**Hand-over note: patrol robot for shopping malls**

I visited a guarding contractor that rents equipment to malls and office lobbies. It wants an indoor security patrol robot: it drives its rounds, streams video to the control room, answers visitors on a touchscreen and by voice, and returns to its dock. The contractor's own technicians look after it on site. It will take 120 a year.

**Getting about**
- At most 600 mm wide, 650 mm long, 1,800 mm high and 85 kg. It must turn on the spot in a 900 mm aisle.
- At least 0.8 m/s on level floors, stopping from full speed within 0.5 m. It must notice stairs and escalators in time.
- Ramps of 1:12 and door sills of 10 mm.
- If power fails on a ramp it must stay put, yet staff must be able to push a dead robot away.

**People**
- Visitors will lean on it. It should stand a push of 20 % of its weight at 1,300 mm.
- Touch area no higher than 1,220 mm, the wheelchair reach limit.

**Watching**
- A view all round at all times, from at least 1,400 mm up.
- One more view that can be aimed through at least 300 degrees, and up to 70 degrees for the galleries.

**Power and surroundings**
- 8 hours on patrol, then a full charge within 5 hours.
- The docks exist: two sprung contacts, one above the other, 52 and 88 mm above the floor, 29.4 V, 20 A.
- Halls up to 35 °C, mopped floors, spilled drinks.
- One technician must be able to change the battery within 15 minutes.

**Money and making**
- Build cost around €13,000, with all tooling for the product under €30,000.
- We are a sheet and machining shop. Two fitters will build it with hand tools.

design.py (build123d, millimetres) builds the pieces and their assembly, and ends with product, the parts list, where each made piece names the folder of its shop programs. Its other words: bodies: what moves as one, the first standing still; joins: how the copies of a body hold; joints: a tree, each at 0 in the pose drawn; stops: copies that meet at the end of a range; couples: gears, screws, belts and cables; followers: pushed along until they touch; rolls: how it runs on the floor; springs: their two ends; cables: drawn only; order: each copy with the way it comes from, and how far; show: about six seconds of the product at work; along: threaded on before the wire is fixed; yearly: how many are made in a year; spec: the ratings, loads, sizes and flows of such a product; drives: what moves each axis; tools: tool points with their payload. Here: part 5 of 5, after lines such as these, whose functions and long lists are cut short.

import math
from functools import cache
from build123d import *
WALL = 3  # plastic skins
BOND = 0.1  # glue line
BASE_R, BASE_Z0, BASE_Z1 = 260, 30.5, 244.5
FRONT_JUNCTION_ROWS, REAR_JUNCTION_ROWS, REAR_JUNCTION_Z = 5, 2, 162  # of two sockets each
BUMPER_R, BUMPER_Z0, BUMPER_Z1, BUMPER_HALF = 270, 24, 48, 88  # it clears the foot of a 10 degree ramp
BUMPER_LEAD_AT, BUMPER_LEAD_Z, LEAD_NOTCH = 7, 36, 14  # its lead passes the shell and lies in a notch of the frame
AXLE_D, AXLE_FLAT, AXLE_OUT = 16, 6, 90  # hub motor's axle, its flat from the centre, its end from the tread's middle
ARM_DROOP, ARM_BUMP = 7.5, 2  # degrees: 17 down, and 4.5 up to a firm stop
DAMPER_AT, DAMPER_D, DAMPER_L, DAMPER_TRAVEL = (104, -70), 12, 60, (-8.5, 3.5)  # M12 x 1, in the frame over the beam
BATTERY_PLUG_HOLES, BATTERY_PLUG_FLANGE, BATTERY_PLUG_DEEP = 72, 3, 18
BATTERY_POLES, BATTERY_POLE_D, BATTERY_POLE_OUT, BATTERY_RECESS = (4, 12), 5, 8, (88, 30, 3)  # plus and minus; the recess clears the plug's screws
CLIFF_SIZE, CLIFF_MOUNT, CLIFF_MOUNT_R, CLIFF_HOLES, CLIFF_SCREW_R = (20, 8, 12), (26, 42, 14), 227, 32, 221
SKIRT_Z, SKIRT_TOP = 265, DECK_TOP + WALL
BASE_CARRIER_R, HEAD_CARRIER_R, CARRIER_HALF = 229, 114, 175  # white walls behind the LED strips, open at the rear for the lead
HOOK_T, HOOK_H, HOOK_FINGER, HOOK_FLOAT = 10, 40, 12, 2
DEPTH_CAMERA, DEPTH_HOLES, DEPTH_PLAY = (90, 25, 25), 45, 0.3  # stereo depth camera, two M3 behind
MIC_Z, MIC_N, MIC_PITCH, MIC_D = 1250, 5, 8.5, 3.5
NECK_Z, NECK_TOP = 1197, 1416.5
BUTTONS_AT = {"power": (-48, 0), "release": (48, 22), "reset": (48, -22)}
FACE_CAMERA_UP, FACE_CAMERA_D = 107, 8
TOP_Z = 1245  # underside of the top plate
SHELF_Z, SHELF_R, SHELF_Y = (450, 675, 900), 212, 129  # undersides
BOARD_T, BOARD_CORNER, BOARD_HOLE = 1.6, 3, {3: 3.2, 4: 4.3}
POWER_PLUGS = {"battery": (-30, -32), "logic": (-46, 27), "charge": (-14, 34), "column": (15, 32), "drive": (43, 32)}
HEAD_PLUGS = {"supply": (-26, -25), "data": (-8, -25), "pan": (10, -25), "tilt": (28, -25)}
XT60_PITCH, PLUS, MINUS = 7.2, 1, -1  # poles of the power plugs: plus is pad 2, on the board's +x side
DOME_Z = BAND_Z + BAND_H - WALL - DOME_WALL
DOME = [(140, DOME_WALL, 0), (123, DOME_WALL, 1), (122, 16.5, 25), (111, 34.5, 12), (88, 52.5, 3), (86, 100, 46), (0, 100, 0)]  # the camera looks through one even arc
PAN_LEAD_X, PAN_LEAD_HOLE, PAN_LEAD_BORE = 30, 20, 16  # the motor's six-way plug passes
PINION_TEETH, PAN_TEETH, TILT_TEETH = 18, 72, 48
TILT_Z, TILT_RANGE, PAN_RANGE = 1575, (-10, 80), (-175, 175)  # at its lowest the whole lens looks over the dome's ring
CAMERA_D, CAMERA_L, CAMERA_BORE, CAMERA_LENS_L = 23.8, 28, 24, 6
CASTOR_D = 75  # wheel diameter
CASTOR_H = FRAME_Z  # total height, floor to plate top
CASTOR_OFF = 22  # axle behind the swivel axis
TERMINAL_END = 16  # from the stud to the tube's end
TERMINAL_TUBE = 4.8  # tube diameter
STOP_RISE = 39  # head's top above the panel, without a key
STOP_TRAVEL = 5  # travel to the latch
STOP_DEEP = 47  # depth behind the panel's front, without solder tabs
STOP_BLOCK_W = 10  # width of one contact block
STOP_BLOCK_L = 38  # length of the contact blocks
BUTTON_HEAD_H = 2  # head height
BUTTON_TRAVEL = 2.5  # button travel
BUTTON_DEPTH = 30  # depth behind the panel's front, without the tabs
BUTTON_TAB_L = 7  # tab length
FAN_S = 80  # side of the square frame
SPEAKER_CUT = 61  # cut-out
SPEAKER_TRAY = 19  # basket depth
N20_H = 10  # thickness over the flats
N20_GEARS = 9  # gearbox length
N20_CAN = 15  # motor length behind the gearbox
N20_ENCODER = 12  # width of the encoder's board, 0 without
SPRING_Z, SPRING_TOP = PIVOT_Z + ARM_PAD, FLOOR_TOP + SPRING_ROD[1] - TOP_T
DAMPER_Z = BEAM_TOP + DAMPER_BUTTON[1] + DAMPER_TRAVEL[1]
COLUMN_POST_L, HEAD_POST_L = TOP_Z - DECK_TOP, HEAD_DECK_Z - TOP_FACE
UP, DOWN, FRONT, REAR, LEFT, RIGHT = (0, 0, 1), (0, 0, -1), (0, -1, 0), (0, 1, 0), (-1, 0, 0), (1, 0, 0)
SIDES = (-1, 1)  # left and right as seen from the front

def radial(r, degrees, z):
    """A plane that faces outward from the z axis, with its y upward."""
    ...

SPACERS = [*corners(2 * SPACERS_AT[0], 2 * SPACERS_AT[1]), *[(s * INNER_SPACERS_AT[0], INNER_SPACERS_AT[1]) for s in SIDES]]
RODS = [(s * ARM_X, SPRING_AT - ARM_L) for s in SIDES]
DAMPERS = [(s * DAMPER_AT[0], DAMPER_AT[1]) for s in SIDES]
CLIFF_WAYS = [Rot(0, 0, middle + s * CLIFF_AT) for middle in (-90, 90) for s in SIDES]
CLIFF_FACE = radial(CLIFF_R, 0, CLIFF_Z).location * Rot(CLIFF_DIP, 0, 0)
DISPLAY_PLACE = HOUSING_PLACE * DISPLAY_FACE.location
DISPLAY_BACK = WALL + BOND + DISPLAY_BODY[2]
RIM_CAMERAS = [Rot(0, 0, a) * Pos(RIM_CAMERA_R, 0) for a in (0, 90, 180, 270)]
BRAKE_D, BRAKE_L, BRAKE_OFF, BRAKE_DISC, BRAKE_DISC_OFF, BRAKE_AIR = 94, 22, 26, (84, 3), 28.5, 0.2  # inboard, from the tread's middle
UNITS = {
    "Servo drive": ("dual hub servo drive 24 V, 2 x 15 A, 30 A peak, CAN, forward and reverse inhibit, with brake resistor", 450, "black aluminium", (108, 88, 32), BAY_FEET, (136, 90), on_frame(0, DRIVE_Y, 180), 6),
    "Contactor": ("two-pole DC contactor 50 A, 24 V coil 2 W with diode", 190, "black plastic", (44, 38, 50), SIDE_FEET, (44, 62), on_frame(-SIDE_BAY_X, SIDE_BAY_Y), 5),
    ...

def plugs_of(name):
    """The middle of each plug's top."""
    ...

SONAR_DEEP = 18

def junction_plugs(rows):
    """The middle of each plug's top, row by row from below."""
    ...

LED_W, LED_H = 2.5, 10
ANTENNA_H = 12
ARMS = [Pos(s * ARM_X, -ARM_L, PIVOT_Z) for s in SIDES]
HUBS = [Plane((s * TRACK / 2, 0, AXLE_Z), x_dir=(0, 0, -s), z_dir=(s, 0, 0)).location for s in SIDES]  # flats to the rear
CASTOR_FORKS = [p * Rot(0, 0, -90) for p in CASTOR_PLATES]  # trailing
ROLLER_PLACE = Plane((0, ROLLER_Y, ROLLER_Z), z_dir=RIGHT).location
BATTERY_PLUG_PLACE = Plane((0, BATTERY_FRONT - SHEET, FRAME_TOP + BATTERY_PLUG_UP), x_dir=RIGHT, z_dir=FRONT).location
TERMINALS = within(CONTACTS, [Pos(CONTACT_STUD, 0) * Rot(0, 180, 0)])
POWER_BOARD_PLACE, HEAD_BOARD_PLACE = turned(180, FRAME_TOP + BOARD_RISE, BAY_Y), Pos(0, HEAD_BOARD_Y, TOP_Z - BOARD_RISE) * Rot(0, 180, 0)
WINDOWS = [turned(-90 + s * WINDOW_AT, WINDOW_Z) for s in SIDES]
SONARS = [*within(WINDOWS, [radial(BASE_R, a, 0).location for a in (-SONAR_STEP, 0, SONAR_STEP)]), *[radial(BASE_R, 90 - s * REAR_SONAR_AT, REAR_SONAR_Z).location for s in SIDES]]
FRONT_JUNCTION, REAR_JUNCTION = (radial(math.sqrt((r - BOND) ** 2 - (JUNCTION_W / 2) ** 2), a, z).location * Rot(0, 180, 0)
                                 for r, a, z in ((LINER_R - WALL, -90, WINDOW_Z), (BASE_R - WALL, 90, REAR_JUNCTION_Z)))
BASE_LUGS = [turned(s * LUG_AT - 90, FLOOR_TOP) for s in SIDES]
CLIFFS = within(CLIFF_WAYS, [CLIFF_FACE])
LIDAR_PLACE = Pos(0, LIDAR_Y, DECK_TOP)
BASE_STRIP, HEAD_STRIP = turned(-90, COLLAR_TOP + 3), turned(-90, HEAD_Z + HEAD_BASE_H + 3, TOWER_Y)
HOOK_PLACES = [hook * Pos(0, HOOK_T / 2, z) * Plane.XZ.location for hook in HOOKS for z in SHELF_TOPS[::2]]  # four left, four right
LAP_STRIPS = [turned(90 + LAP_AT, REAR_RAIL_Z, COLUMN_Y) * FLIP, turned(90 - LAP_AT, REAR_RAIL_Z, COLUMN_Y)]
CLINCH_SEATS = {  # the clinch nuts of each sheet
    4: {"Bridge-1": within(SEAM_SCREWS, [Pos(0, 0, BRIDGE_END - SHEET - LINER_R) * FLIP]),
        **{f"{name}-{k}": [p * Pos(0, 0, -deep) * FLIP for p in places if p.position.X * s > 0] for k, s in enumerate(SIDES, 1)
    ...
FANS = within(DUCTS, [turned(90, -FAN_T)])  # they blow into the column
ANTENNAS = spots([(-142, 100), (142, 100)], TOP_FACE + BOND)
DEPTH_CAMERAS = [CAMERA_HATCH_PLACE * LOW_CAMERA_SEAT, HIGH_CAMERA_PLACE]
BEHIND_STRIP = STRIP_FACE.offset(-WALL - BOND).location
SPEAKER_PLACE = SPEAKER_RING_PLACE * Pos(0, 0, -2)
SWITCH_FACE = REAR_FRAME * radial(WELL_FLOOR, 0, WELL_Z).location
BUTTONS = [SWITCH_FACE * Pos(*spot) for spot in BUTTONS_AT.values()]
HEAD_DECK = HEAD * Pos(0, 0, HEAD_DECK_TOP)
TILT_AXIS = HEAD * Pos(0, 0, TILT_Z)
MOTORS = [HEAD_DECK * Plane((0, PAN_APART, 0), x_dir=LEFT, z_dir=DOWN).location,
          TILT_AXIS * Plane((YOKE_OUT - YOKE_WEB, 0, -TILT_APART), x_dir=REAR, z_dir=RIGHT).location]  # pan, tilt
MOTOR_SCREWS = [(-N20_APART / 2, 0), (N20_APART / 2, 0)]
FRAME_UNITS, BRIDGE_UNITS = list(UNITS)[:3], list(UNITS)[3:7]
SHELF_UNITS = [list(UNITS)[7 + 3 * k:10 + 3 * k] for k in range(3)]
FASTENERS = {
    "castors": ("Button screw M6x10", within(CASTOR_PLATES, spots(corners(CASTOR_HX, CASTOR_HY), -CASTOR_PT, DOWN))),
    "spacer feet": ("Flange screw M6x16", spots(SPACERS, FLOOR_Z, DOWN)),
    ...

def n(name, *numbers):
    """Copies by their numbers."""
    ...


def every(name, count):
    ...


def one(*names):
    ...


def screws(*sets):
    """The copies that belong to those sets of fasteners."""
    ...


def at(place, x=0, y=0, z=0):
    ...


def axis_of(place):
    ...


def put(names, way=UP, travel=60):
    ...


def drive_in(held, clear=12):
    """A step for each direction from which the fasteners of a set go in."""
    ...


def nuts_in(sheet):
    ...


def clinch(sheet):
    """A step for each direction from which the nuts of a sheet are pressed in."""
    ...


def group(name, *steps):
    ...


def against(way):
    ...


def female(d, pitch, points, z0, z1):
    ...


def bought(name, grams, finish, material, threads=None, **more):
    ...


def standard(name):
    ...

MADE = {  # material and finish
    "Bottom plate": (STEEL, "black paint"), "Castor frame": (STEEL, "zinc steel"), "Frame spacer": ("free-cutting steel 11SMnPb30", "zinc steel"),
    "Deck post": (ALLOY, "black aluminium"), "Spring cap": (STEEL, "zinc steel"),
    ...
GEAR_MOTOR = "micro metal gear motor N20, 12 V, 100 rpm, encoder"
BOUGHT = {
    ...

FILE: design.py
    "Gimbal camera": bought("miniature zoom camera 24 mm, USB 5 V 1.5 W", 32, "#3d4a5a plastic", "aluminium"),
    "Gimbal motor": bought(GEAR_MOTOR, 10.5, "zinc steel", "steel", female(1.6, 0.35, MOTOR_SCREWS, 0, -1.5)), "Gimbal motor shaft": bought(GEAR_MOTOR, 1.5, "steel", "steel"),
    "Pan bearing outer": {"bought": "BEARING 6804"}, "Pan bearing inner": {"bought": "BEARING 6804"},
    "Tilt bearing outer": {"bought": "BEARING 686"}, "Tilt bearing inner": {"bought": "BEARING 686"},
    **{size: standard(size) for size, _ in FASTENERS.values()},
}
WHEELS = ("left", "right")
CASTOR_NAMES = ("front left", "rear left", "front right", "rear right")

BODIES = {"frame": []}
BODIES["swing frame"] = one("Cross beam") + screws("beam")  # it rises over bumps and drops into dips of the floor
JOINTS = [{"name": "suspension", "type": "hinge", "on": "frame", "moves": "swing frame", "at": at(ARMS[0]), "axis": RIGHT, "range": [-ARM_DROOP, ARM_BUMP]}]
STOPS, SPRINGS, FOLLOWERS = [], [], []
for k, side in enumerate(WHEELS, 1):
    BODIES["swing frame"] += [f"{name}-{k}" for name in ("Swing arm", "Axle cap", "Hub stator", "Hub encoder", "Hub brake")] + n("Pivot bush", 2 * k - 1, 2 * k) + screws(f"{side} axle")
    BODIES[f"{side} wheel"] = [f"{name}-{k}" for name in ("Hub rotor", "Hub magnets", "Hub tyre", "Hub brake disc")] + n("Hub bearing", 2 * k - 1, 2 * k)
    BODIES[f"{side} plunger"] = n("Damper plunger", k)
    JOINTS += [{"name": f"{side} wheel", "type": "hinge", "on": "swing frame", "moves": f"{side} wheel", "at": at(HUBS[k - 1]), "axis": RIGHT},
               {"name": f"{side} damper", "type": "slide", "on": "frame", "moves": f"{side} plunger", "at": [*DAMPERS[k - 1], DAMPER_Z], "axis": UP, "range": DAMPER_TRAVEL}]
    STOPS += [{"joint": "suspension", "at": end, "between": n("Swing arm", k) + n(stop, k)} for end, stop in ((ARM_BUMP, "Bump sleeve"), (-ARM_DROOP, "Droop ring"))]
    SPRINGS.append({"copy": f"Spring-{k}", "from": ["frame", [*RODS[k - 1], SPRING_TOP]], "to": ["swing frame", [*RODS[k - 1], SPRING_Z]]})
    FOLLOWERS.append({"joint": f"{side} damper", "between": n("Damper plunger", k) + one("Cross beam"), "toward": -1})
for k, (name, fork) in enumerate(zip(CASTOR_NAMES, CASTOR_FORKS), 1):
    BODIES[f"{name} fork"], BODIES[f"{name} castor"] = n("Castor fork", k), n("Castor wheel", k)
    JOINTS += [{"name": f"{name} swivel", "type": "hinge", "on": "frame", "moves": f"{name} fork", "at": at(fork), "axis": UP},
               {"name": f"{name} castor", "type": "hinge", "on": f"{name} fork", "moves": f"{name} castor", "at": at(fork, -CASTOR_OFF, 0, CASTOR_D / 2 - CASTOR_H), "axis": RIGHT}]
BODIES["roller"] = one("Anti-tip roller")
JOINTS.append({"name": "roller", "type": "hinge", "on": "frame", "moves": "roller", "at": at(ROLLER_PLACE), "axis": RIGHT})
BODIES["pan"] = (one("Pan spindle", "Pan gear", "Pan pin", "Yoke") + n("Pan bearing inner", 1, 2) + n("Tilt bearing outer", 1, 2) + n("Gimbal motor", 2)
                 + screws("pan gear", "yoke", "tilt motor"))
BODIES["tilt"] = one("Cradle", "Gimbal camera", "Tilt pin", "Tilt gear", "Tilt stop") + n("Tilt bearing inner", 1, 2) + screws("trunnions", "camera")
for k, name in enumerate(("pan", "tilt"), 1):
    BODIES[f"{name} pinion"] = n("Gimbal motor shaft", k) + n("Pinion", k) + screws(f"{name} pinion")

BODIES["stop head"] = one("Stop head")
for k, (name, place) in enumerate(zip([f"{job} button" for job in BUTTONS_AT], BUTTONS), 1):
    BODIES[name] = n("Button face", k)
    JOINTS.append({"name": name, "type": "slide", "on": "frame", "moves": name, "at": at(place, z=BUTTON_HEAD_H), "axis": FRONT, "range": [0, BUTTON_TRAVEL]})
JOINTS += [
    {"name": "pan", "type": "hinge", "on": "frame", "moves": "pan", "at": at(HEAD_DECK), "axis": UP, "range": PAN_RANGE},
    {"name": "tilt", "type": "hinge", "on": "pan", "moves": "tilt", "at": at(TILT_AXIS), "axis": LEFT, "range": TILT_RANGE},
    {"name": "pan motor", "type": "hinge", "on": "frame", "moves": "pan pinion", "at": at(MOTORS[0]), "axis": UP},
    {"name": "tilt motor", "type": "hinge", "on": "pan", "moves": "tilt pinion", "at": at(MOTORS[1]), "axis": LEFT},
    # the stop button latches in and is twisted to let go; only its stroke is a joint
    {"name": "emergency stop", "type": "slide", "on": "frame", "moves": "stop head", "at": at(SWITCH_FACE, z=STOP_RISE), "axis": FRONT, "range": [0, STOP_TRAVEL]},
]
STOPS += [{"joint": joint, "at": end, "between": one(*pair)} for joint, ends, pair in (("pan", PAN_RANGE, ("Pan pin", "Pan stop")), ("tilt", TILT_RANGE, ("Tilt stop", "Yoke"))) for end in ends]


def joined(how, names, to):
    """Each of the copies to one other, or each to its own."""
    return [[a, b, how] for a, b in zip(names, to if isinstance(to, list) else [to] * len(names))]


JOINS = [
    *joined("press", every("Pivot bush", 4), n("Swing arm", 1, 1, 2, 2)), *joined("press", every("Fork dowel", 4), n("Pivot fork", 1, 1, 2, 2)),
    *joined("glue", every("Droop ring", 2), "Bottom plate-1"), *joined("press", every("Bump sleeve", 2), every("Spring rod", 2)),
    ["Nose pin-1", "Nose post-1", "press"], ["Battery pad-1", "Battery clamp-1", "glue"],
    *joined("glue", every("Base lug", 2) + every("Seam strip", 2) + one("Window frame", "Bumper"), "Front shell-1"),
    *joined("glue", every("Sensor window", 2), "Window frame-1"), *joined("glue", every("Sonar", 8), n("Sensor window", 1, 1, 1, 2, 2, 2) + n("Rear shell", 1, 1)),
    *joined("glue", one("Front junction", "Rear junction"), one("Window frame", "Rear shell")),
    *joined("glue", every("Lid upstand", 2) + one("Slot cover"), "Lid-1"),  # solvent cement, ABS to ABS
    *joined("glue", every("Deck post", 4), "Lid-1"),  # elastic polyurethane adhesive sealant on primed faces; the posts' shoulders carry the lid
    *joined("glue", every("Cliff sensor", 4), every("Cliff mount", 4)),
    *joined("glue", one("Base light ring", "Base LED carrier"), "Collar-1"), *joined("glue", one("Base LED strip", "Head LED strip"), one("Base LED carrier", "Head LED carrier")),
    *[join for seats in CLINCH_SEATS.values() for sheet in seats for join in joined("press", nuts_in(sheet), sheet)],
    *joined("glue", every("Antenna", 2), "Top plate-1"),
    *joined("glue", n("Skin hook", 1, 2, 3, 4) + n("Lap strip", 1), "Left side-1"), *joined("glue", n("Skin hook", 5, 6, 7, 8) + n("Lap strip", 2), "Right side-1"),
    ["Speaker ring-1", "Lower panel-1", "glue"], *joined("glue", one("Camera hatch", "Blank hatch"), "Middle panel-1"),
    *joined("glue", every("Fan duct", 2), "Service cover-1"), *joined("rests", every("Inlet filter", 2), every("Fan duct", 2)),
    *joined("glue", one("Display", "Face camera"), "Screen housing-1"),  # transfer tape
    *joined("glue", one("Sensor panel", "Neck cap"), "Neck-1"), ["Microphone-1", "Sensor panel-1", "glue"],
    *joined("glue", one("Neck cap", "Head base"), "Neck gasket-1"),  # adhesive on both faces
    *joined("glue", one("Head light ring", "Head LED carrier"), one("Head base", "Head deck")),
    *joined("press", one("Pan stop", "Pan pin", "Tilt stop"), one("Pan housing", "Pan gear", "Cradle")),
    *joined("glue", one("Dome ring", "Dome seat", "Head band"), "Dome-1"),
    # retaining compound; the pan bearings' outer rings are shut in between the housing's lip and the deck
    *joined("glue", every("Pan bearing inner", 2), "Pan spindle-1"),
    *joined("glue", every("Tilt bearing outer", 2), "Yoke-1"), *joined("glue", every("Tilt bearing inner", 2), one("Tilt pin", "Tilt gear")),
]


def arm_steps(k):
    """An arm is hinged in its fork on the bench; the fork then goes under the frame on its dowels."""
    side, out = WHEELS[k - 1], (SIDES[k - 1], 0, 0)
    arm = group(f"{side} arm", put(f"Swing arm-{k}"), put(f"Pivot bush-{2 * k - 1}", LEFT, 20), put(f"Pivot bush-{2 * k}", RIGHT, 20))
    return [group(f"{side} fork", put(f"Pivot fork-{k}"), put(n("Fork dowel", 2 * k - 1, 2 * k), UP, 20), arm, put(f"@{side} arm", REAR, 40), put(f"Pivot screw-{k}", out, 85)),
            put(f"@{side} fork", DOWN)]


def wheel_steps(k):
    """Screwing the rod home loads the spring. The motor goes in from the side, and its cap's screws from the rear."""
    side, out = WHEELS[k - 1], (SIDES[k - 1], 0, 0)
    return [group(f"{side} spring", put(f"Spring rod-{k}"), *[put(f"{name}-{k}", DOWN, 100) for name in ("Spring cap", "Bump sleeve", "Spring")]), put(f"@{side} spring", UP, 100),
            put(BODIES[f"{side} wheel"] + [f"{name}-{k}" for name in ("Hub stator", "Hub encoder", "Hub brake")], out, 140), put(f"Axle cap-{k}", UP, 70), *drive_in(f"{side} axle")]


def contact_steps(k):
    """The terminal is clamped to the strip on the bench, and then passes through the block's window."""
    return [group(f"contact {k}", put(f"Charge strip-{k}"), put(screws("studs")[k - 1], REAR, 25),
                  *[put(copy, FRONT, 20) for copy in (f"Ring terminal-{k}", f"Spring washer-{k}", screws("stud nuts")[k - 1])]), put(f"@contact {k}", REAR, 25)]


def shelf_steps(k):
    """A shelf is loaded on the bench, then lowered on to its two bearers."""
    bearers = [step for b, s in enumerate(SIDES, 2 * k + 1)
               for step in (group(f"bearer {b}", put(f"Shelf bearer-{b}"), *clinch(f"Shelf bearer-{b}")), put(f"@bearer {b}", (-s, 0, 0), 40))]
    return [*bearers, *drive_in(f"bearers {k}"),
            group(f"shelf {k + 1}", put(f"Shelf-{k + 1}"), put(one(*SHELF_UNITS[k])), *drive_in(f"units {k}")), put(f"@shelf {k + 1}", UP, TOP_Z - SHELF_Z[k] + 60), *drive_in(f"shelf {k}")]


def rail_steps(name):
    return [step for copy, s in zip(every(name, 2), SIDES) for step in (group(copy.lower(), put(copy), *clinch(copy)), put(f"@{copy.lower()}", (s, 0, 0), 40))]


def bonded_in(name, numbers, places):
    """Each from the inside of a round skin."""
    return [put(f"{name}-{k}", against(round(v, 5) for v in Plane(places[k - 1]).x_dir), 30) for k in numbers]


def sonars_in(numbers):
    return [put(f"Sonar-{k}", against(axis_of(SONARS[k - 1])), 30) for k in numbers]


def side_steps(k):
    """A side is offered up high, and drops on to the collar cap with its hooks in the shelves."""
    side = f"{WHEELS[k - 1]} side"
    return [group(side, put(f"{side.capitalize()}-1"), *bonded_in("Skin hook", range(4 * k - 3, 4 * k + 1), HOOK_PLACES), *bonded_in("Lap strip", [k], LAP_STRIPS)),
            {"put": [f"@{side}"], "path": [[0, 0, HOOK_FINGER + 4], [260 * SIDES[k - 1], 0, 0]]}]


def depth_camera_in(k):
    return put(n("Depth camera", k) + n("Depth lens", *range(4 * k - 3, 4 * k + 1)), axis_of(DEPTH_CAMERAS[k - 1]), 60)


OVER_POSTS = TOP_Z - SKIRT_Z + 20
SCREEN_OUT = axis_of(DISPLAY_PLACE)
ORDER = [
    put("Bottom plate-1"), put(every("Droop ring", 2)), put(every("Frame spacer", len(SPACERS))), *drive_in("spacer feet"),
    group("contacts", put("Charge block-1"), *contact_steps(1), *contact_steps(2), *drive_in("contacts"), *drive_in("contact nuts")), put("@contacts"), *drive_in("charge block"),
    group("frame", put("Castor frame-1"), put(every("Frame grommet", 2), UP, 15), put(every("Deck post", 4)), *drive_in("deck posts"),
          *[put(n("Castor plate", k) + n("Castor fork", k) + n("Castor wheel", k), DOWN) for k in range(1, 5)], *drive_in("castors"),
          group("nose", put("Nose post-1"), put("Anti-tip roller-1", DOWN, 40), put("Nose pin-1", RIGHT, 40)), put("@nose", DOWN), *drive_in("nose post"),
          *arm_steps(1), *arm_steps(2), *drive_in("forks"), put("Cross beam-1", RIGHT, 420), *drive_in("beam"),
          *[put(n("Damper body", k) + n("Damper plunger", k), UP, 40) for k in (1, 2)], put(every("Damper nut", 2))),
    put("@frame", UP, 120), *drive_in("frame"), *wheel_steps(1), *wheel_steps(2),
    group("battery stop", put("Battery stop-1"), put(one("Battery plug") + every("Battery terminal", 2), FRONT, 30), *drive_in("battery plug")), put("@battery stop"), *drive_in("battery stop"),
    put("Battery guard-1"), *drive_in("guard"), put(one(*FRAME_UNITS)), *drive_in("frame units"),
    *drive_in("power board posts"), put("Power board-1"), *drive_in("power board"), *drive_in("bridge posts"),
    group("bridge", put("Bridge-1"), *clinch("Bridge-1"), put(one(*BRIDGE_UNITS)), *drive_in("bridge units")), put("@bridge", UP, 110), *drive_in("bridge"),
    group("lid", put("Lid-1"), put(every("Lid upstand", 2), UP, 10), put("Slot cover-1", UP, 10)), put("@lid"),
    group("deck", put("Deck-1"), put(every("Harness grommet", 2), UP, 15), put(every("Column post", 4)), *drive_in("post feet"), put("Brake release-1"), *drive_in("brake release"),
          put(every("Cliff mount", 4), DOWN, 30), *drive_in("cliff mounts"), *[put(f"Cliff sensor-{k}", axis_of(p), 25) for k, p in enumerate(CLIFFS, 1)]),
    put("@deck"), *drive_in("deck"),
    put("Battery-1", REAR, 300), group("battery clamp", put("Battery clamp-1"), put("Battery pad-1", FRONT, 20)),
    {"put": ["@battery clamp"], "path": [[0, 12, 0], [0, 0, 15], [0, 60, 0]]}, *drive_in("battery clamp"),
    group("front shell", put("Front shell-1"), *bonded_in("Base lug", (1, 2), BASE_LUGS), put("Window frame-1", REAR, 140),
          *[put(f"Sensor window-{k}", tuple(Plane(w).x_dir), 30) for k, w in enumerate(WINDOWS, 1)], *sonars_in(range(1, 7)), put("Front junction-1", REAR, 30),
          put("Seam strip-1", RIGHT, 20), put("Seam strip-2", LEFT, 20), put("Bumper-1", FRONT, 280)),
    put("@front shell", FRONT, 300), *drive_in("front shell"),
    group("rear shell", put("Rear shell-1"), *sonars_in((7, 8)), put("Rear junction-1", FRONT, 30)), put("@rear shell", REAR, 320), *drive_in("rear shell"),
    *drive_in("collar posts"), put("Collar skirt-1", UP, OVER_POSTS), *drive_in("skirt"),
    group("collar", put("Collar-1"), put("Base LED carrier-1"), put("Base LED strip-1"), put("Base light ring-1")), put("@collar", UP, OVER_POSTS), *drive_in("collar"),
    put("Collar cap-1", UP, OVER_POSTS), *drive_in("collar cap"),
    *shelf_steps(0), *shelf_steps(1), *shelf_steps(2),
    group("lidar", put("Lidar plate-1"), put("Lidar-1", DOWN), *drive_in("lidar")), {"put": ["@lidar"], "path": [[0, 0, 110], [0, -150, 0]]}, *drive_in("lidar plate"),
    group("top plate", put("Top plate-1"), put(every("Top grommet", 2), UP, 15), put(every("Antenna", 2)), put("Head coupler-1", DOWN), *drive_in("head coupler"),
          *drive_in("head board posts"), put("Head board-1", DOWN), *drive_in("head board")),
    put("@top plate"), *drive_in("top plate"),
    *rail_steps("Front rail"), *drive_in("front rails"), *rail_steps("Rear rail"), *drive_in("rear rails"),
    group("neck", put("Sensor panel-1"), depth_camera_in(2), *drive_in("high camera"), put("Microphone-1", REAR), put("Neck-1", UP, 200), put("Neck cap-1"), put("Neck gasket-1")),
    put("@neck", UP, 120), *drive_in("neck"),
    group("head base", put("Head base-1"), put("Head light ring-1")), put("@head base"),
    group("pan bearing", put("Pan housing-1"), put("Pan stop-1", DOWN, 10), put(n("Pan bearing outer", 2) + n("Pan bearing inner", 2), DOWN, 30), put("Bearing spacer-1", DOWN, 30),
          put(one("Pan bearing outer", "Pan bearing inner"), DOWN, 20), put("Pan spindle-1", UP, 50), put("Yoke-1"), *drive_in("yoke"),
          {"put": n("Gimbal motor", 2) + n("Gimbal motor shaft", 2), "path": [[-15.5, 0, 0], [0, 40, 0]]}, *drive_in("tilt motor"), put("Pinion-2", RIGHT, 20), *drive_in("tilt pinion"),
          put(one("Tilt bearing outer", "Tilt bearing inner"), LEFT, 15), put(n("Tilt bearing outer", 2) + n("Tilt bearing inner", 2), RIGHT, 15),
          group("camera", put("Cradle-1"), put("Gimbal camera-1", FRONT, 40), *drive_in("camera")), put("@camera"),
          put("Tilt pin-1", LEFT, 25), put("Tilt gear-1", RIGHT, 25), *drive_in("trunnions"), put("Tilt stop-1", LEFT, 25)),
    group("dome", put("Dome-1"), put("Dome seat-1", DOWN), put("Head band-1", UP, 140), put("Dome ring-1", UP, 80)),
    group("head", put("Head deck-1"), put("Head grommet-1", UP, 10),
          put(one("Gimbal motor", "Gimbal motor shaft")), *drive_in("pan motor"), put("Pinion-1", DOWN, 20), *drive_in("pan pinion"),
          put("@pan bearing"), *drive_in("pan housing"), group("pan gear", put("Pan gear-1"), put("Pan pin-1", UP, 10)), put("@pan gear", DOWN, 30), *drive_in("pan gear"),
          put("Baffle-1", UP, 120), *drive_in("baffle"), put(every("Rim camera", 4)), *drive_in("rim cameras"), put("Head LED carrier-1", DOWN), put("Head LED strip-1", DOWN),
          put(every("Head post", 4), DOWN), *drive_in("head deck"), put("@dome", UP, 140), *drive_in("dome")),
    put("@head", UP, HEAD_POST_L + 20), *drive_in("head", TOP_Z - NECK_Z + 12),
    group("screen", put("Screen housing-1"), put(one("Display", "Display glass"), against(SCREEN_OUT), 30), put("Face camera-1", against(SCREEN_OUT), 15),
          put("Screen bracket-1", against(SCREEN_OUT)), *drive_in("display")),
    put("@screen", FRONT, 150), *drive_in("screen"),
    group("lower panel", put("Lower panel-1"), put("Speaker ring-1", REAR), put(one("Speaker frame", "Speaker magnet", "Speaker cone", "Speaker terminals"), REAR), *drive_in("speaker")),
    put("@lower panel", FRONT, 80), *drive_in("lower panel"),
    group("middle panel", put("Middle panel-1"), put(one("Camera hatch", "Blank hatch"), REAR), depth_camera_in(1), *drive_in("low camera")),
    put("@middle panel", FRONT, 140), *drive_in("middle panel"),
    *side_steps(1), *side_steps(2),
    group("switches", put("Switch panel-1"), put(one("Stop body", "Stop head"), REAR), put("Stop nut-1", FRONT, 20), put("Stop contacts-1", FRONT, 20),
          *[put(n("Button body", k) + n("Button face", k), REAR) for k in (1, 2, 3)], put(every("Button nut", 3), FRONT, 45)),
    put("@switches", REAR, 90), *drive_in("switch panel"),
    group("service cover", put("Service cover-1"), put(every("Fan duct", 2), FRONT, 30), put(every("Inlet filter", 2), UP, 105),
          *[put(n("Fan frame", k) + n("Fan rotor", k) + n("Fan leads", k), FRONT, 30) for k in (1, 2)], *drive_in("fans")),
    put("@service cover", REAR, 90), *drive_in("service cover"),
]

# ---------------------------------------------------------------- cables

BEND_RADIUS = 3.3  # cable diameters
RED, DARK, GREY, BLUE, YELLOW = "red rubber", "black rubber", "grey rubber", "blue rubber", "yellow rubber"


def port(place, point, way, reach):
    """Where a cable ends on a part, and its first corner."""
    return [(place * Pos(Vector(point) + Vector(way) * far)).position for far in (0, reach)]


def socket(name, number, rise):
    return port(UNITS[name][6], plugs_of(name)[number - 1], UP, rise)


def power_plug(name, rise, pole=0):
    x, y = POWER_PLUGS[name]
    return port(POWER_BOARD_PLACE, (x + pole * XT60_PITCH / 2, y, BOARD_T), UP, rise)


def head_plug(name, rise):
    return port(HEAD_BOARD_PLACE, (*HEAD_PLUGS[name], BOARD_T), UP, rise)


def battery_lead(x, reach):
    return port(BATTERY_PLUG_PLACE, (x, 0, BATTERY_PLUG_DEEP), UP, reach)


def cable(d, finish, start, end, *via, on=()):
    """Runs level to each (x, y) of via, straight to each (x, y, z) and plumb to each height, with round corners; on names the bodies of its first corners."""
    turns = list(start)
    for step in via:
        x, y, z = turns[-1]
        turns.append(Vector((*step, z)[:3]) if isinstance(step, tuple) else Vector(x, y, step))
    turns += [Vector(turns[-1].X, turns[-1].Y, end[1].Z), end[1], end[0]]
    line = [p for p, q in zip(turns, [None, *turns]) if q is None or (p - q).length > 1]
    ways = [(q - p).normalized() for p, q in zip(line, line[1:])]
    bodies = [*on, *["frame"] * len(line)]
    through = [(bodies[0], line[0], ways[0])]
    for body, corner, before, after in zip(bodies[1:], line[1:], ways, ways[1:]):
        back = BEND_RADIUS * d * math.tan(math.radians(before.get_angle(after)) / 2)
        if back > 0.1:
            through += [(body, corner - before * back, before), (body, corner + after * back, after)]
    through.append(("frame", line[-1], ways[-1]))
    return {"d": d, "finish": finish, "through": [[body, [round(v, 2) for v in p], [round(v, 4) + 0 for v in way]] for body, p, way in through]}


def hub_lead(k, reach):
    return port(HUBS[k], (0, 0, -AXLE_OUT), DOWN, reach)


def brake_lead(k, rise):
    return port(HUBS[k], (-SIDES[k] * BRAKE_D / 2, 0, 8 - BRAKE_OFF - BRAKE_L), (-SIDES[k], 0, 0), rise)


def dock_lead(k, reach):
    return port(TERMINALS[k], (TERMINAL_END, 0, TERMINAL_TUBE / 2 + 0.2), RIGHT, reach)


def sonar_lead(k, reach):
    return port(SONARS[k], (0, 0, -SONAR_DEEP), DOWN, reach)


def front_junction(number, reach):
    return port(FRONT_JUNCTION, junction_plugs(FRONT_JUNCTION_ROWS)[number - 1], UP, reach)


def rear_junction(number, reach):
    return port(REAR_JUNCTION, junction_plugs(REAR_JUNCTION_ROWS)[number - 1], UP, reach)


def cliff_lead(k, reach):
    return port(CLIFF_WAYS[k], (CLIFF_FACE * Pos(0, 0, -CLIFF_SIZE[2])).position, LEFT, reach)


def fan_lead(k, reach):
    return port(FANS[k], (0, -FAN_S / 2 - 12, 1.6), FRONT, reach)


def rim_lead(k, drop):
    return port(HEAD_DECK, RIM_CAMERAS[k].position, DOWN, drop)


def speaker_lead(side, drop):
    return port(SPEAKER_PLACE, (3 * side, 0.8 - SPEAKER_CUT / 2, -SPEAKER_TRAY - 1.25), FRONT, drop)


def depth_lead(k, reach):
    return port(DEPTH_CAMERAS[k], (0, 0, -DEPTH_CAMERA[2]), DOWN, reach)


def display_lead(side, reach):
    return port(DISPLAY_PLACE, (8 * side, 0, -DISPLAY_BACK), DOWN, reach)


def antenna_lead(k, reach):
    return port(ANTENNAS[k], (-20 * SIDES[k], 0, ANTENNA_H - 5), (-SIDES[k], 0, 0), reach)


def button_lead(k, reach):
    return port(BUTTONS[k], (0, 0, -BUTTON_DEPTH - BUTTON_TAB_L), DOWN, reach)


def strip_lead(place, carrier_r, reach):
    """From the strip's end, through the gap of its carrier."""
    return port(place * Rot(0, 0, CARRIER_HALF), (carrier_r + BOND + LED_W / 2, 0, LED_H / 2), REAR, reach)


BUMPER_PORT = port(radial(BASE_R + BOND, BUMPER_LEAD_AT - 90, BUMPER_LEAD_Z).location, (0, 0, 0), DOWN, 14)
LIDAR_PORT = port(LIDAR_PLACE, (0, 0, 0), UP, 40)
STOP_PORT = port(SWITCH_FACE, (STOP_BLOCK_W / 2, -STOP_BLOCK_L / 2, 8 - STOP_DEEP), FRONT, 60)
MICROPHONE_PORT = port(BEHIND_STRIP, (0, MIC_Z - 17, -8), DOWN, 40)
FACE_PORT = port(DISPLAY_PLACE, (0, FACE_CAMERA_UP, -WALL - BOND - 6), DOWN, 50)
PAN_PORT = port(MOTORS[0], (-N20_ENCODER / 2, 0, -N20_GEARS - N20_CAN - 2.5), LEFT, PAN_LEAD_X - N20_ENCODER / 2)
TILT_PORT = port(MOTORS[1], (0, -N20_H / 2, -N20_GEARS - N20_CAN - 2), FRONT, 70)
CAMERA_PORT = port(TILT_AXIS, (-8, CAMERA_L / 2, 0), REAR, 11)


# Supply rails
#   25.2 V (21 to 29.4), 40 A fuse: battery -> power board.
#   Dock, 29.4 V 20 A, 4 mm2: contacts -> 30 A fuse -> ideal diode, so they are dead when bare. An empty pack charges in four hours.
#   25.2 V drives, 30 A fuse, 4 mm2: power board -> contactor -> servo drive, whose resistor takes what a full pack can't.
#   24 V 3 A, regulated, 5 A fuse: power board -> 24 V converter -> safety relay, contactor coil, brake release unit and brakes,
#   and -> motion controller -> drive logic, sonar controller, edge evaluator.
#   24 V reserve, 0.8 Ah, 1 A fuse: in the brake release unit, which keeps it charged. It feeds only the brakes, for 90 minutes.
#   25.2 V column, 10 A fuse, 2 x 2.5 mm2: power board -> 19 V converter, looped on to the 12 V and 5 V converters.
#   19 V 8 A: both computers.  12 V 8 A: switch, router, amplifier, display, both fans, head board.  5 V 6 A: light controller.
#   3.3 V 0.1 A: made on the head board for its controller and the gimbal's encoders.
#   On patrol: electronics 120 W, converter losses 14, brake coils 12, fans 4, driving 27. Nine tenths of 1,640 Wh last 8.3 hours.
# Drivers and inputs
#   Hub motors with their Halls and encoders: servo drive, 2 x 15 A; one cable through each hollow axle.
#   The drive keeps to 1 m/s forward, 0.15 m/s in reverse, and 0.15 m/s while lidar or sonars see something within 600
#   or the IMU reads a slope over 3 degrees.
#   Hub brakes: safety relay, through the release unit, 2 x 0.25 A. Their springs hold the robot after a stop, a blown fuse or a flat battery.
#   Gimbal motors and their encoders: head board, 12 V, 2 x 0.6 A. At each start both axes creep on to a stop pin, which sets their zero.
#   The tilt and camera cables twist inside the pan spindle.
#   Stop button (2 NC): safety relay. The motion controller stops at 1.4 m/s2, in 360 from full speed (400 on wet tile);
#   1 s later the relay drops the contactor and the brakes, until the reset button is pressed. The computers stay on.
#   Bumper and four cliff sensors: edge evaluator -> the drive's inhibit inputs. Bumper and front sensors bar driving forward, rear sensors reversing;
#   it may still turn or drive away, and the bar lifts by itself 2 s after the sensor is clear. The motion controller is told, and finds another way.
#   Eight sonars: sonar controller -> motion controller.  A shell's leads meet in its junction block, which the chassis reaches by loops with 300 to spare.
#   Power button: the battery's remote switch.  Release button: while it is held, the release unit opens the relay's loop, so that the drives are off,
#   and feeds both brakes from its reserve; so the robot can be pushed with a flat, tripped or missing pack.
#   Lidar, depth cameras, light controller: navigation computer, USB.  Four rim cameras: Ethernet switch, PoE.
#   Gimbal and face cameras, display and touch, amplifier, head board: video computer.  Loudspeaker, microphone: amplifier.
#   Fans: 12 V converter, by loops that let the service cover off. They press 48 m3/h of filtered air through the column: 7 K at 110 W.
#   Light rings: light controller.  Antennas: router.  The head's leads part at the head coupler and the head board.
# Leads end in latching plugs (ring terminals at the dock contacts) and are tied to the shelves; plugs on leads and ties aren't drawn
CABLES = [
    # 25.2 V and the drives
    cable(5.5, RED, battery_lead(BATTERY_POLES[0], 54), power_plug("battery", 78, PLUS), (4, -80), (18, -108)),
    cable(5.5, DARK, battery_lead(BATTERY_POLES[1], 18), power_plug("battery", 82, MINUS), (57, -102)),
    cable(5, RED, power_plug("drive", 65, PLUS), socket("Contactor", 4, 18), (-84, -181)),
    cable(5, DARK, power_plug("drive", 72, MINUS), socket("Contactor", 5, 26)),
    cable(5, RED, socket("Contactor", 2, 18), socket("Servo drive", 5, 35), (-95, -126), (-50, -124)),
    cable(5, DARK, socket("Contactor", 1, 40), socket("Servo drive", 4, 58)),
    cable(5.5, DARK, hub_lead(0, 42), socket("Servo drive", 6, 26), (-88, -48, 96), (-89, -110), on=("swing frame", "swing frame")),
    cable(5.5, DARK, hub_lead(1, 42), socket("Servo drive", 1, 20), (88, -48, 96), (91, -110), on=("swing frame", "swing frame")),
    cable(5, RED, dock_lead(1, 17), power_plug("charge", 32, PLUS), (-9, 100), (-40, 6, 96), (-83, -113)),
    cable(5, DARK, dock_lead(0, 17), power_plug("charge", 34, MINUS), (9, 100), (40, 6, 96), (84, -113)),
    cable(7, DARK, power_plug("column", 105), socket("Converter 19 V", 1, 94), (71, -22), (150, 32), 322, (23, 136)),
    cable(6, DARK, socket("Converter 19 V", 2, 22), socket("Converter 12 V", 9, 26), (18, 123)),
    cable(4, DARK, socket("Converter 12 V", 8, 16), socket("Converter 5 V", 2, 22)),
    # 24 V, stop circuit and brakes
    cable(4, DARK, power_plug("logic", 107), socket("Converter 24 V", 3, 18)),
    cable(3.5, DARK, socket("Converter 24 V", 2, 22), socket("Safety relay", 1, 19), (0, -50)),
    cable(3, DARK, socket("Converter 24 V", 1, 14), socket("Motion controller", 1, 24), (100, -90)),
    cable(3, YELLOW, socket("Safety relay", 2, 12), socket("Motion controller", 7, 25), (-90, -90)),
    cable(3, YELLOW, socket("Edge evaluator", 7, 12), socket("Servo drive", 2, 64), (140, -104, 226.5), (100, -106, 217.5)),
    cable(3.5, YELLOW, socket("Safety relay", 3, 14), socket("Contactor", 3, 61)),
    cable(4.5, YELLOW, socket("Safety relay", 4, 17), STOP_PORT, (-151, 39), 324, (-100, 92), (-57, 156)),
    cable(3, GREY, socket("Safety relay", 5, 12), button_lead(2, 12), (-162, 20), (-157, 44), 305, (-47, 146)),
    cable(4, YELLOW, socket("Safety relay", 6, 19), socket("Brake release", 2, 26), (-172, 10), (-155, 33), 311, (-80, -5)),
    cable(3, GREY, socket("Brake release", 3, 12), button_lead(1, 24), (-30, 146)),
    cable(3, DARK, brake_lead(0, 20), socket("Brake release", 1, 12), (-182, 40), (-147, 31), 304, (-85, 20), on=("swing frame",)),
    cable(3, DARK, brake_lead(1, 20), socket("Brake release", 4, 12), (182, 40), (150, 44), 304, (85, 40), on=("swing frame",)),
    cable(3, GREY, battery_lead(-20, 25), button_lead(0, 13), (-100, -20), 138, (-147, 45), 318, (58, 177), 1068, (15, 170)),
    cable(3, GREY, battery_lead(-10, 27), socket("Motion controller", 6, 12), (-28, -81), (-33, -106)),
    # base data and sensors
    cable(3.5, BLUE, socket("Motion controller", 5, 20), socket("Ethernet switch", 1, 26), (-120, -10), (-142, 38), 328, (-43, 136)),
    cable(3, GREY, socket("Motion controller", 4, 12), socket("Servo drive", 3, 63)),
    cable(3.5, GREY, socket("Motion controller", 2, 17), socket("Sonar controller", 1, 81)),
    cable(3, GREY, socket("Motion controller", 3, 33), socket("Edge evaluator", 6, 23), (100, -110)),
    cable(3, GREY, BUMPER_PORT, front_junction(1, 11), 116, (6, -224)),
    cable(2.5, GREY, sonar_lead(0, 10), front_junction(4, 20), (-118, -203, 148), (-60, -214)),
    cable(2.5, GREY, sonar_lead(1, 10), front_junction(8, 14), (-60, -216, 172)),
    cable(2.5, GREY, sonar_lead(2, 12), front_junction(6, 10)),
    cable(2.5, GREY, sonar_lead(3, 12), front_junction(5, 10)),
    cable(2.5, GREY, sonar_lead(4, 10), front_junction(7, 14), (60, -216, 172)),
    cable(2.5, GREY, sonar_lead(5, 10), front_junction(3, 20), (118, -203, 148), (60, -214)),
    cable(4.5, GREY, front_junction(10, 16), socket("Sonar controller", 2, 95), (-135, -190), 236.5, (0, -236), (95, -205)),
    cable(3, YELLOW, front_junction(9, 10), socket("Edge evaluator", 1, 12), 205, (-115, -208), 226.5, (0, -240), (135, -195)),
    cable(2.5, GREY, sonar_lead(6, 11), rear_junction(1, 10), (-50, 228, 156)),
    cable(2.5, GREY, sonar_lead(7, 11), rear_junction(2, 10), (50, 228, 156)),
    cable(3, GREY, rear_junction(4, 11), socket("Sonar controller", 3, 14), (100, 226), (200, 120), 225, (122, 185), 135, (122, -125)),
    cable(2.5, GREY, cliff_lead(0, 30), socket("Edge evaluator", 5, 12), (-50, -110), (144, 34)),
    cable(2.5, GREY, cliff_lead(1, 13), socket("Edge evaluator", 4, 16), (156, 32)),
    cable(2.5, GREY, cliff_lead(2, 30), socket("Edge evaluator", 2, 12), (156, 47)),
    cable(2.5, GREY, cliff_lead(3, 30), socket("Edge evaluator", 3, 12), (144, 47)),
    # 19 V, 12 V and 5 V
    cable(4.5, DARK, socket("Converter 19 V", 3, 42), socket("Video computer", 2, 18), (70, 134)),
    cable(4.5, DARK, socket("Converter 19 V", 4, 102), socket("Navigation computer", 6, 18), (40, 134)),
    cable(3.5, DARK, socket("Converter 12 V", 6, 16), socket("Ethernet switch", 2, 16), (-58, -134)),
    cable(3.5, DARK, socket("Converter 12 V", 7, 40), socket("Router", 4, 14), (-71, 134)),
    cable(3.5, DARK, socket("Converter 12 V", 5, 70), socket("Amplifier", 1, 16), (64, 134)),
    cable(3.5, DARK, socket("Converter 12 V", 4, 58), display_lead(-1, 56), (-40, -134)),
    cable(2.5, DARK, fan_lead(0, 10), socket("Converter 12 V", 3, 10), 362, (-66, 150), (-50, 138)),
    cable(2.5, DARK, fan_lead(1, 18), socket("Converter 12 V", 2, 20), 380, (-68, 143), 511, (-76, 116)),
    cable(3, DARK, socket("Converter 12 V", 1, 88), head_plug("supply", 24), (-64, 134)),
    cable(3.5, DARK, socket("Converter 5 V", 1, 88), socket("Light controller", 1, 16), (-46, -134)),
    cable(3, DARK, strip_lead(BASE_STRIP, BASE_CARRIER_R, 20), socket("Light controller", 4, 16), (0, 140)),
    cable(3, DARK, socket("Head coupler", 12, 26), socket("Light controller", 2, 28)),
    # head, to its coupler and board
    cable(2.5, GREY, CAMERA_PORT, socket("Head coupler", 3, 10), 1538, (-3, -115), on=("tilt", "tilt", "pan", "pan")),
    cable(3.5, GREY, TILT_PORT, head_plug("tilt", 77), on=("pan", "pan")),
    cable(3.5, GREY, PAN_PORT, head_plug("pan", 46), 1452, (6, -106)),
    cable(3.5, BLUE, rim_lead(0, 36), socket("Head coupler", 1, 14), (16, -120)),
    cable(3.5, BLUE, rim_lead(1, 40), socket("Head coupler", 5, 14), (-6, -104)),
    cable(3.5, BLUE, rim_lead(2, 31), socket("Head coupler", 9, 14), (-10, -118)),
    cable(3.5, BLUE, rim_lead(3, 36), socket("Head coupler", 7, 20), (-6, -134)),
    cable(3, DARK, strip_lead(HEAD_STRIP, HEAD_CARRIER_R, 12), socket("Head coupler", 11, 12), (-3, -30), 1433, (-15, -101)),
    cable(3.5, BLUE, socket("Head coupler", 2, 32), socket("Ethernet switch", 8, 27), (64, -143)),
    cable(3.5, BLUE, socket("Head coupler", 6, 60), socket("Ethernet switch", 7, 40), (62, -134)),
    cable(3.5, BLUE, socket("Head coupler", 8, 50), socket("Ethernet switch", 6, 72), (-20, -144)),
    cable(3.5, BLUE, socket("Head coupler", 10, 60), socket("Ethernet switch", 5, 40), (-58, -134)),
    cable(2.5, GREY, socket("Head coupler", 4, 40), socket("Video computer", 1, 20), (46, 134)),
    cable(3, GREY, head_plug("data", 32), socket("Video computer", 3, 40), (58, 134)),
    cable(3.5, GREY, depth_lead(1, 19), socket("Navigation computer", 5, 74), (0, -140), 1206, (-62, -135)),
    # data and sound
    cable(3.5, GREY, depth_lead(0, 20), socket("Navigation computer", 4, 82)),
    cable(3, GREY, LIDAR_PORT, socket("Navigation computer", 3, 30), (-52, -140)),
    cable(3.5, BLUE, socket("Navigation computer", 2, 16), socket("Ethernet switch", 3, 42)),
    cable(3.5, BLUE, socket("Video computer", 4, 16), socket("Ethernet switch", 9, 50)),
    cable(3.5, BLUE, socket("Router", 3, 16), socket("Ethernet switch", 4, 94), (-74, -134)),
    cable(3, GREY, socket("Navigation computer", 1, 40), socket("Light controller", 3, 40), (-46, -146)),
    cable(3, GREY, socket("Video computer", 5, 57), socket("Amplifier", 3, 12), (118, 132)),
    cable(4.5, GREY, display_lead(1, 56), socket("Video computer", 6, 42), (40, -140)),
    cable(3, GREY, FACE_PORT, socket("Video computer", 7, 56), (46, -134)),
    cable(3, GREY, MICROPHONE_PORT, socket("Amplifier", 2, 58), (52, -134)),
    cable(1.6, RED, speaker_lead(1, 10), socket("Amplifier", 4, 16), (68, -134)),
    cable(1.6, DARK, speaker_lead(-1, 14), socket("Amplifier", 5, 16), (68, -140)),
    cable(2.8, DARK, antenna_lead(0, 40), socket("Router", 2, 40), (-14, 123)),
    cable(2.8, DARK, antenna_lead(1, 40), socket("Router", 1, 28), (4, 115)),
]

PAN_RATIO, TILT_RATIO = PAN_TEETH / PINION_TEETH, TILT_TEETH / PINION_TEETH
GEAR_MOTOR_RATED, GEAR_MOTOR_PEAK, MESH_EFFICIENCY = 0.03, 0.12, 0.9  # N m, N m

product = {
    "name": "Indoor security patrol robot",
    "yearly": 120,
    "pieces": {**{name: {"folder": name.lower().replace(" ", "_"), "material": material, "finish": finish} for name, (material, finish) in MADE.items()}, **BOUGHT},
    "bodies": BODIES,
    "joins": JOINS,
    "joints": JOINTS,
    "stops": STOPS,
    "springs": SPRINGS,
    "followers": FOLLOWERS,
    "couples": [{"follows": "pan motor", "drive": "pan", "ratio": -PAN_RATIO, "between": ["Pinion-1", "Pan gear-1"]},
                {"follows": "tilt motor", "drive": "tilt", "ratio": -TILT_RATIO, "between": ["Pinion-2", "Tilt gear-1"]}],
    "drives": [*[{"joint": f"{side} wheel", "by": [f"Hub stator-{k}", f"Hub rotor-{k}"], "rated": 8, "peak": 15, "speed": 700, "brake": True} for k, side in enumerate(WHEELS, 1)],
               *[{"joint": name, "by": [f"Gimbal motor-{k}", f"Gimbal motor shaft-{k}"], "rated": round(GEAR_MOTOR_RATED * ratio * MESH_EFFICIENCY, 2),
                  "peak": round(GEAR_MOTOR_PEAK * ratio * MESH_EFFICIENCY, 2), "speed": 60, "brake": False}
                 for k, (name, ratio) in enumerate((("pan", PAN_RATIO), ("tilt", TILT_RATIO)), 1)]],
    "tools": [{"on": "Gimbal camera-1", "at": at(TILT_AXIS, y=-CAMERA_L / 2), "payload_kg": 0}],
    "rolls": {"along": FRONT, "wheels": [*[[f"{side} wheel", f"Hub tyre-{k}"] for k, side in enumerate(WHEELS, 1)],
                                         *[[f"{name} castor", f"Castor wheel-{k}"] for k, name in enumerate(CASTOR_NAMES, 1)]]},
    "cables": CABLES,
    "order": ORDER,
    "show": [{"light": True, "seconds": 0.3},
             {"move": {"roll": 500, "pan": -100}, "seconds": 1.8},
             {"move": {"roll": 900, "pan": 0, "tilt": 45}, "seconds": 1.7},
             {"move": {"pan": 100, "tilt": -10}, "seconds": 1.7},
             {"move": {"roll": 400, "pan": 0, "tilt": 0}, "seconds": 1.7}],
    "spec": {"size": [2 * BUMPER_R, None, DOME_Z + DOME[-1][1]],
             "grams": 70000,
             "volts": 25.2, "watts": 177, "run_hours": 8},
}
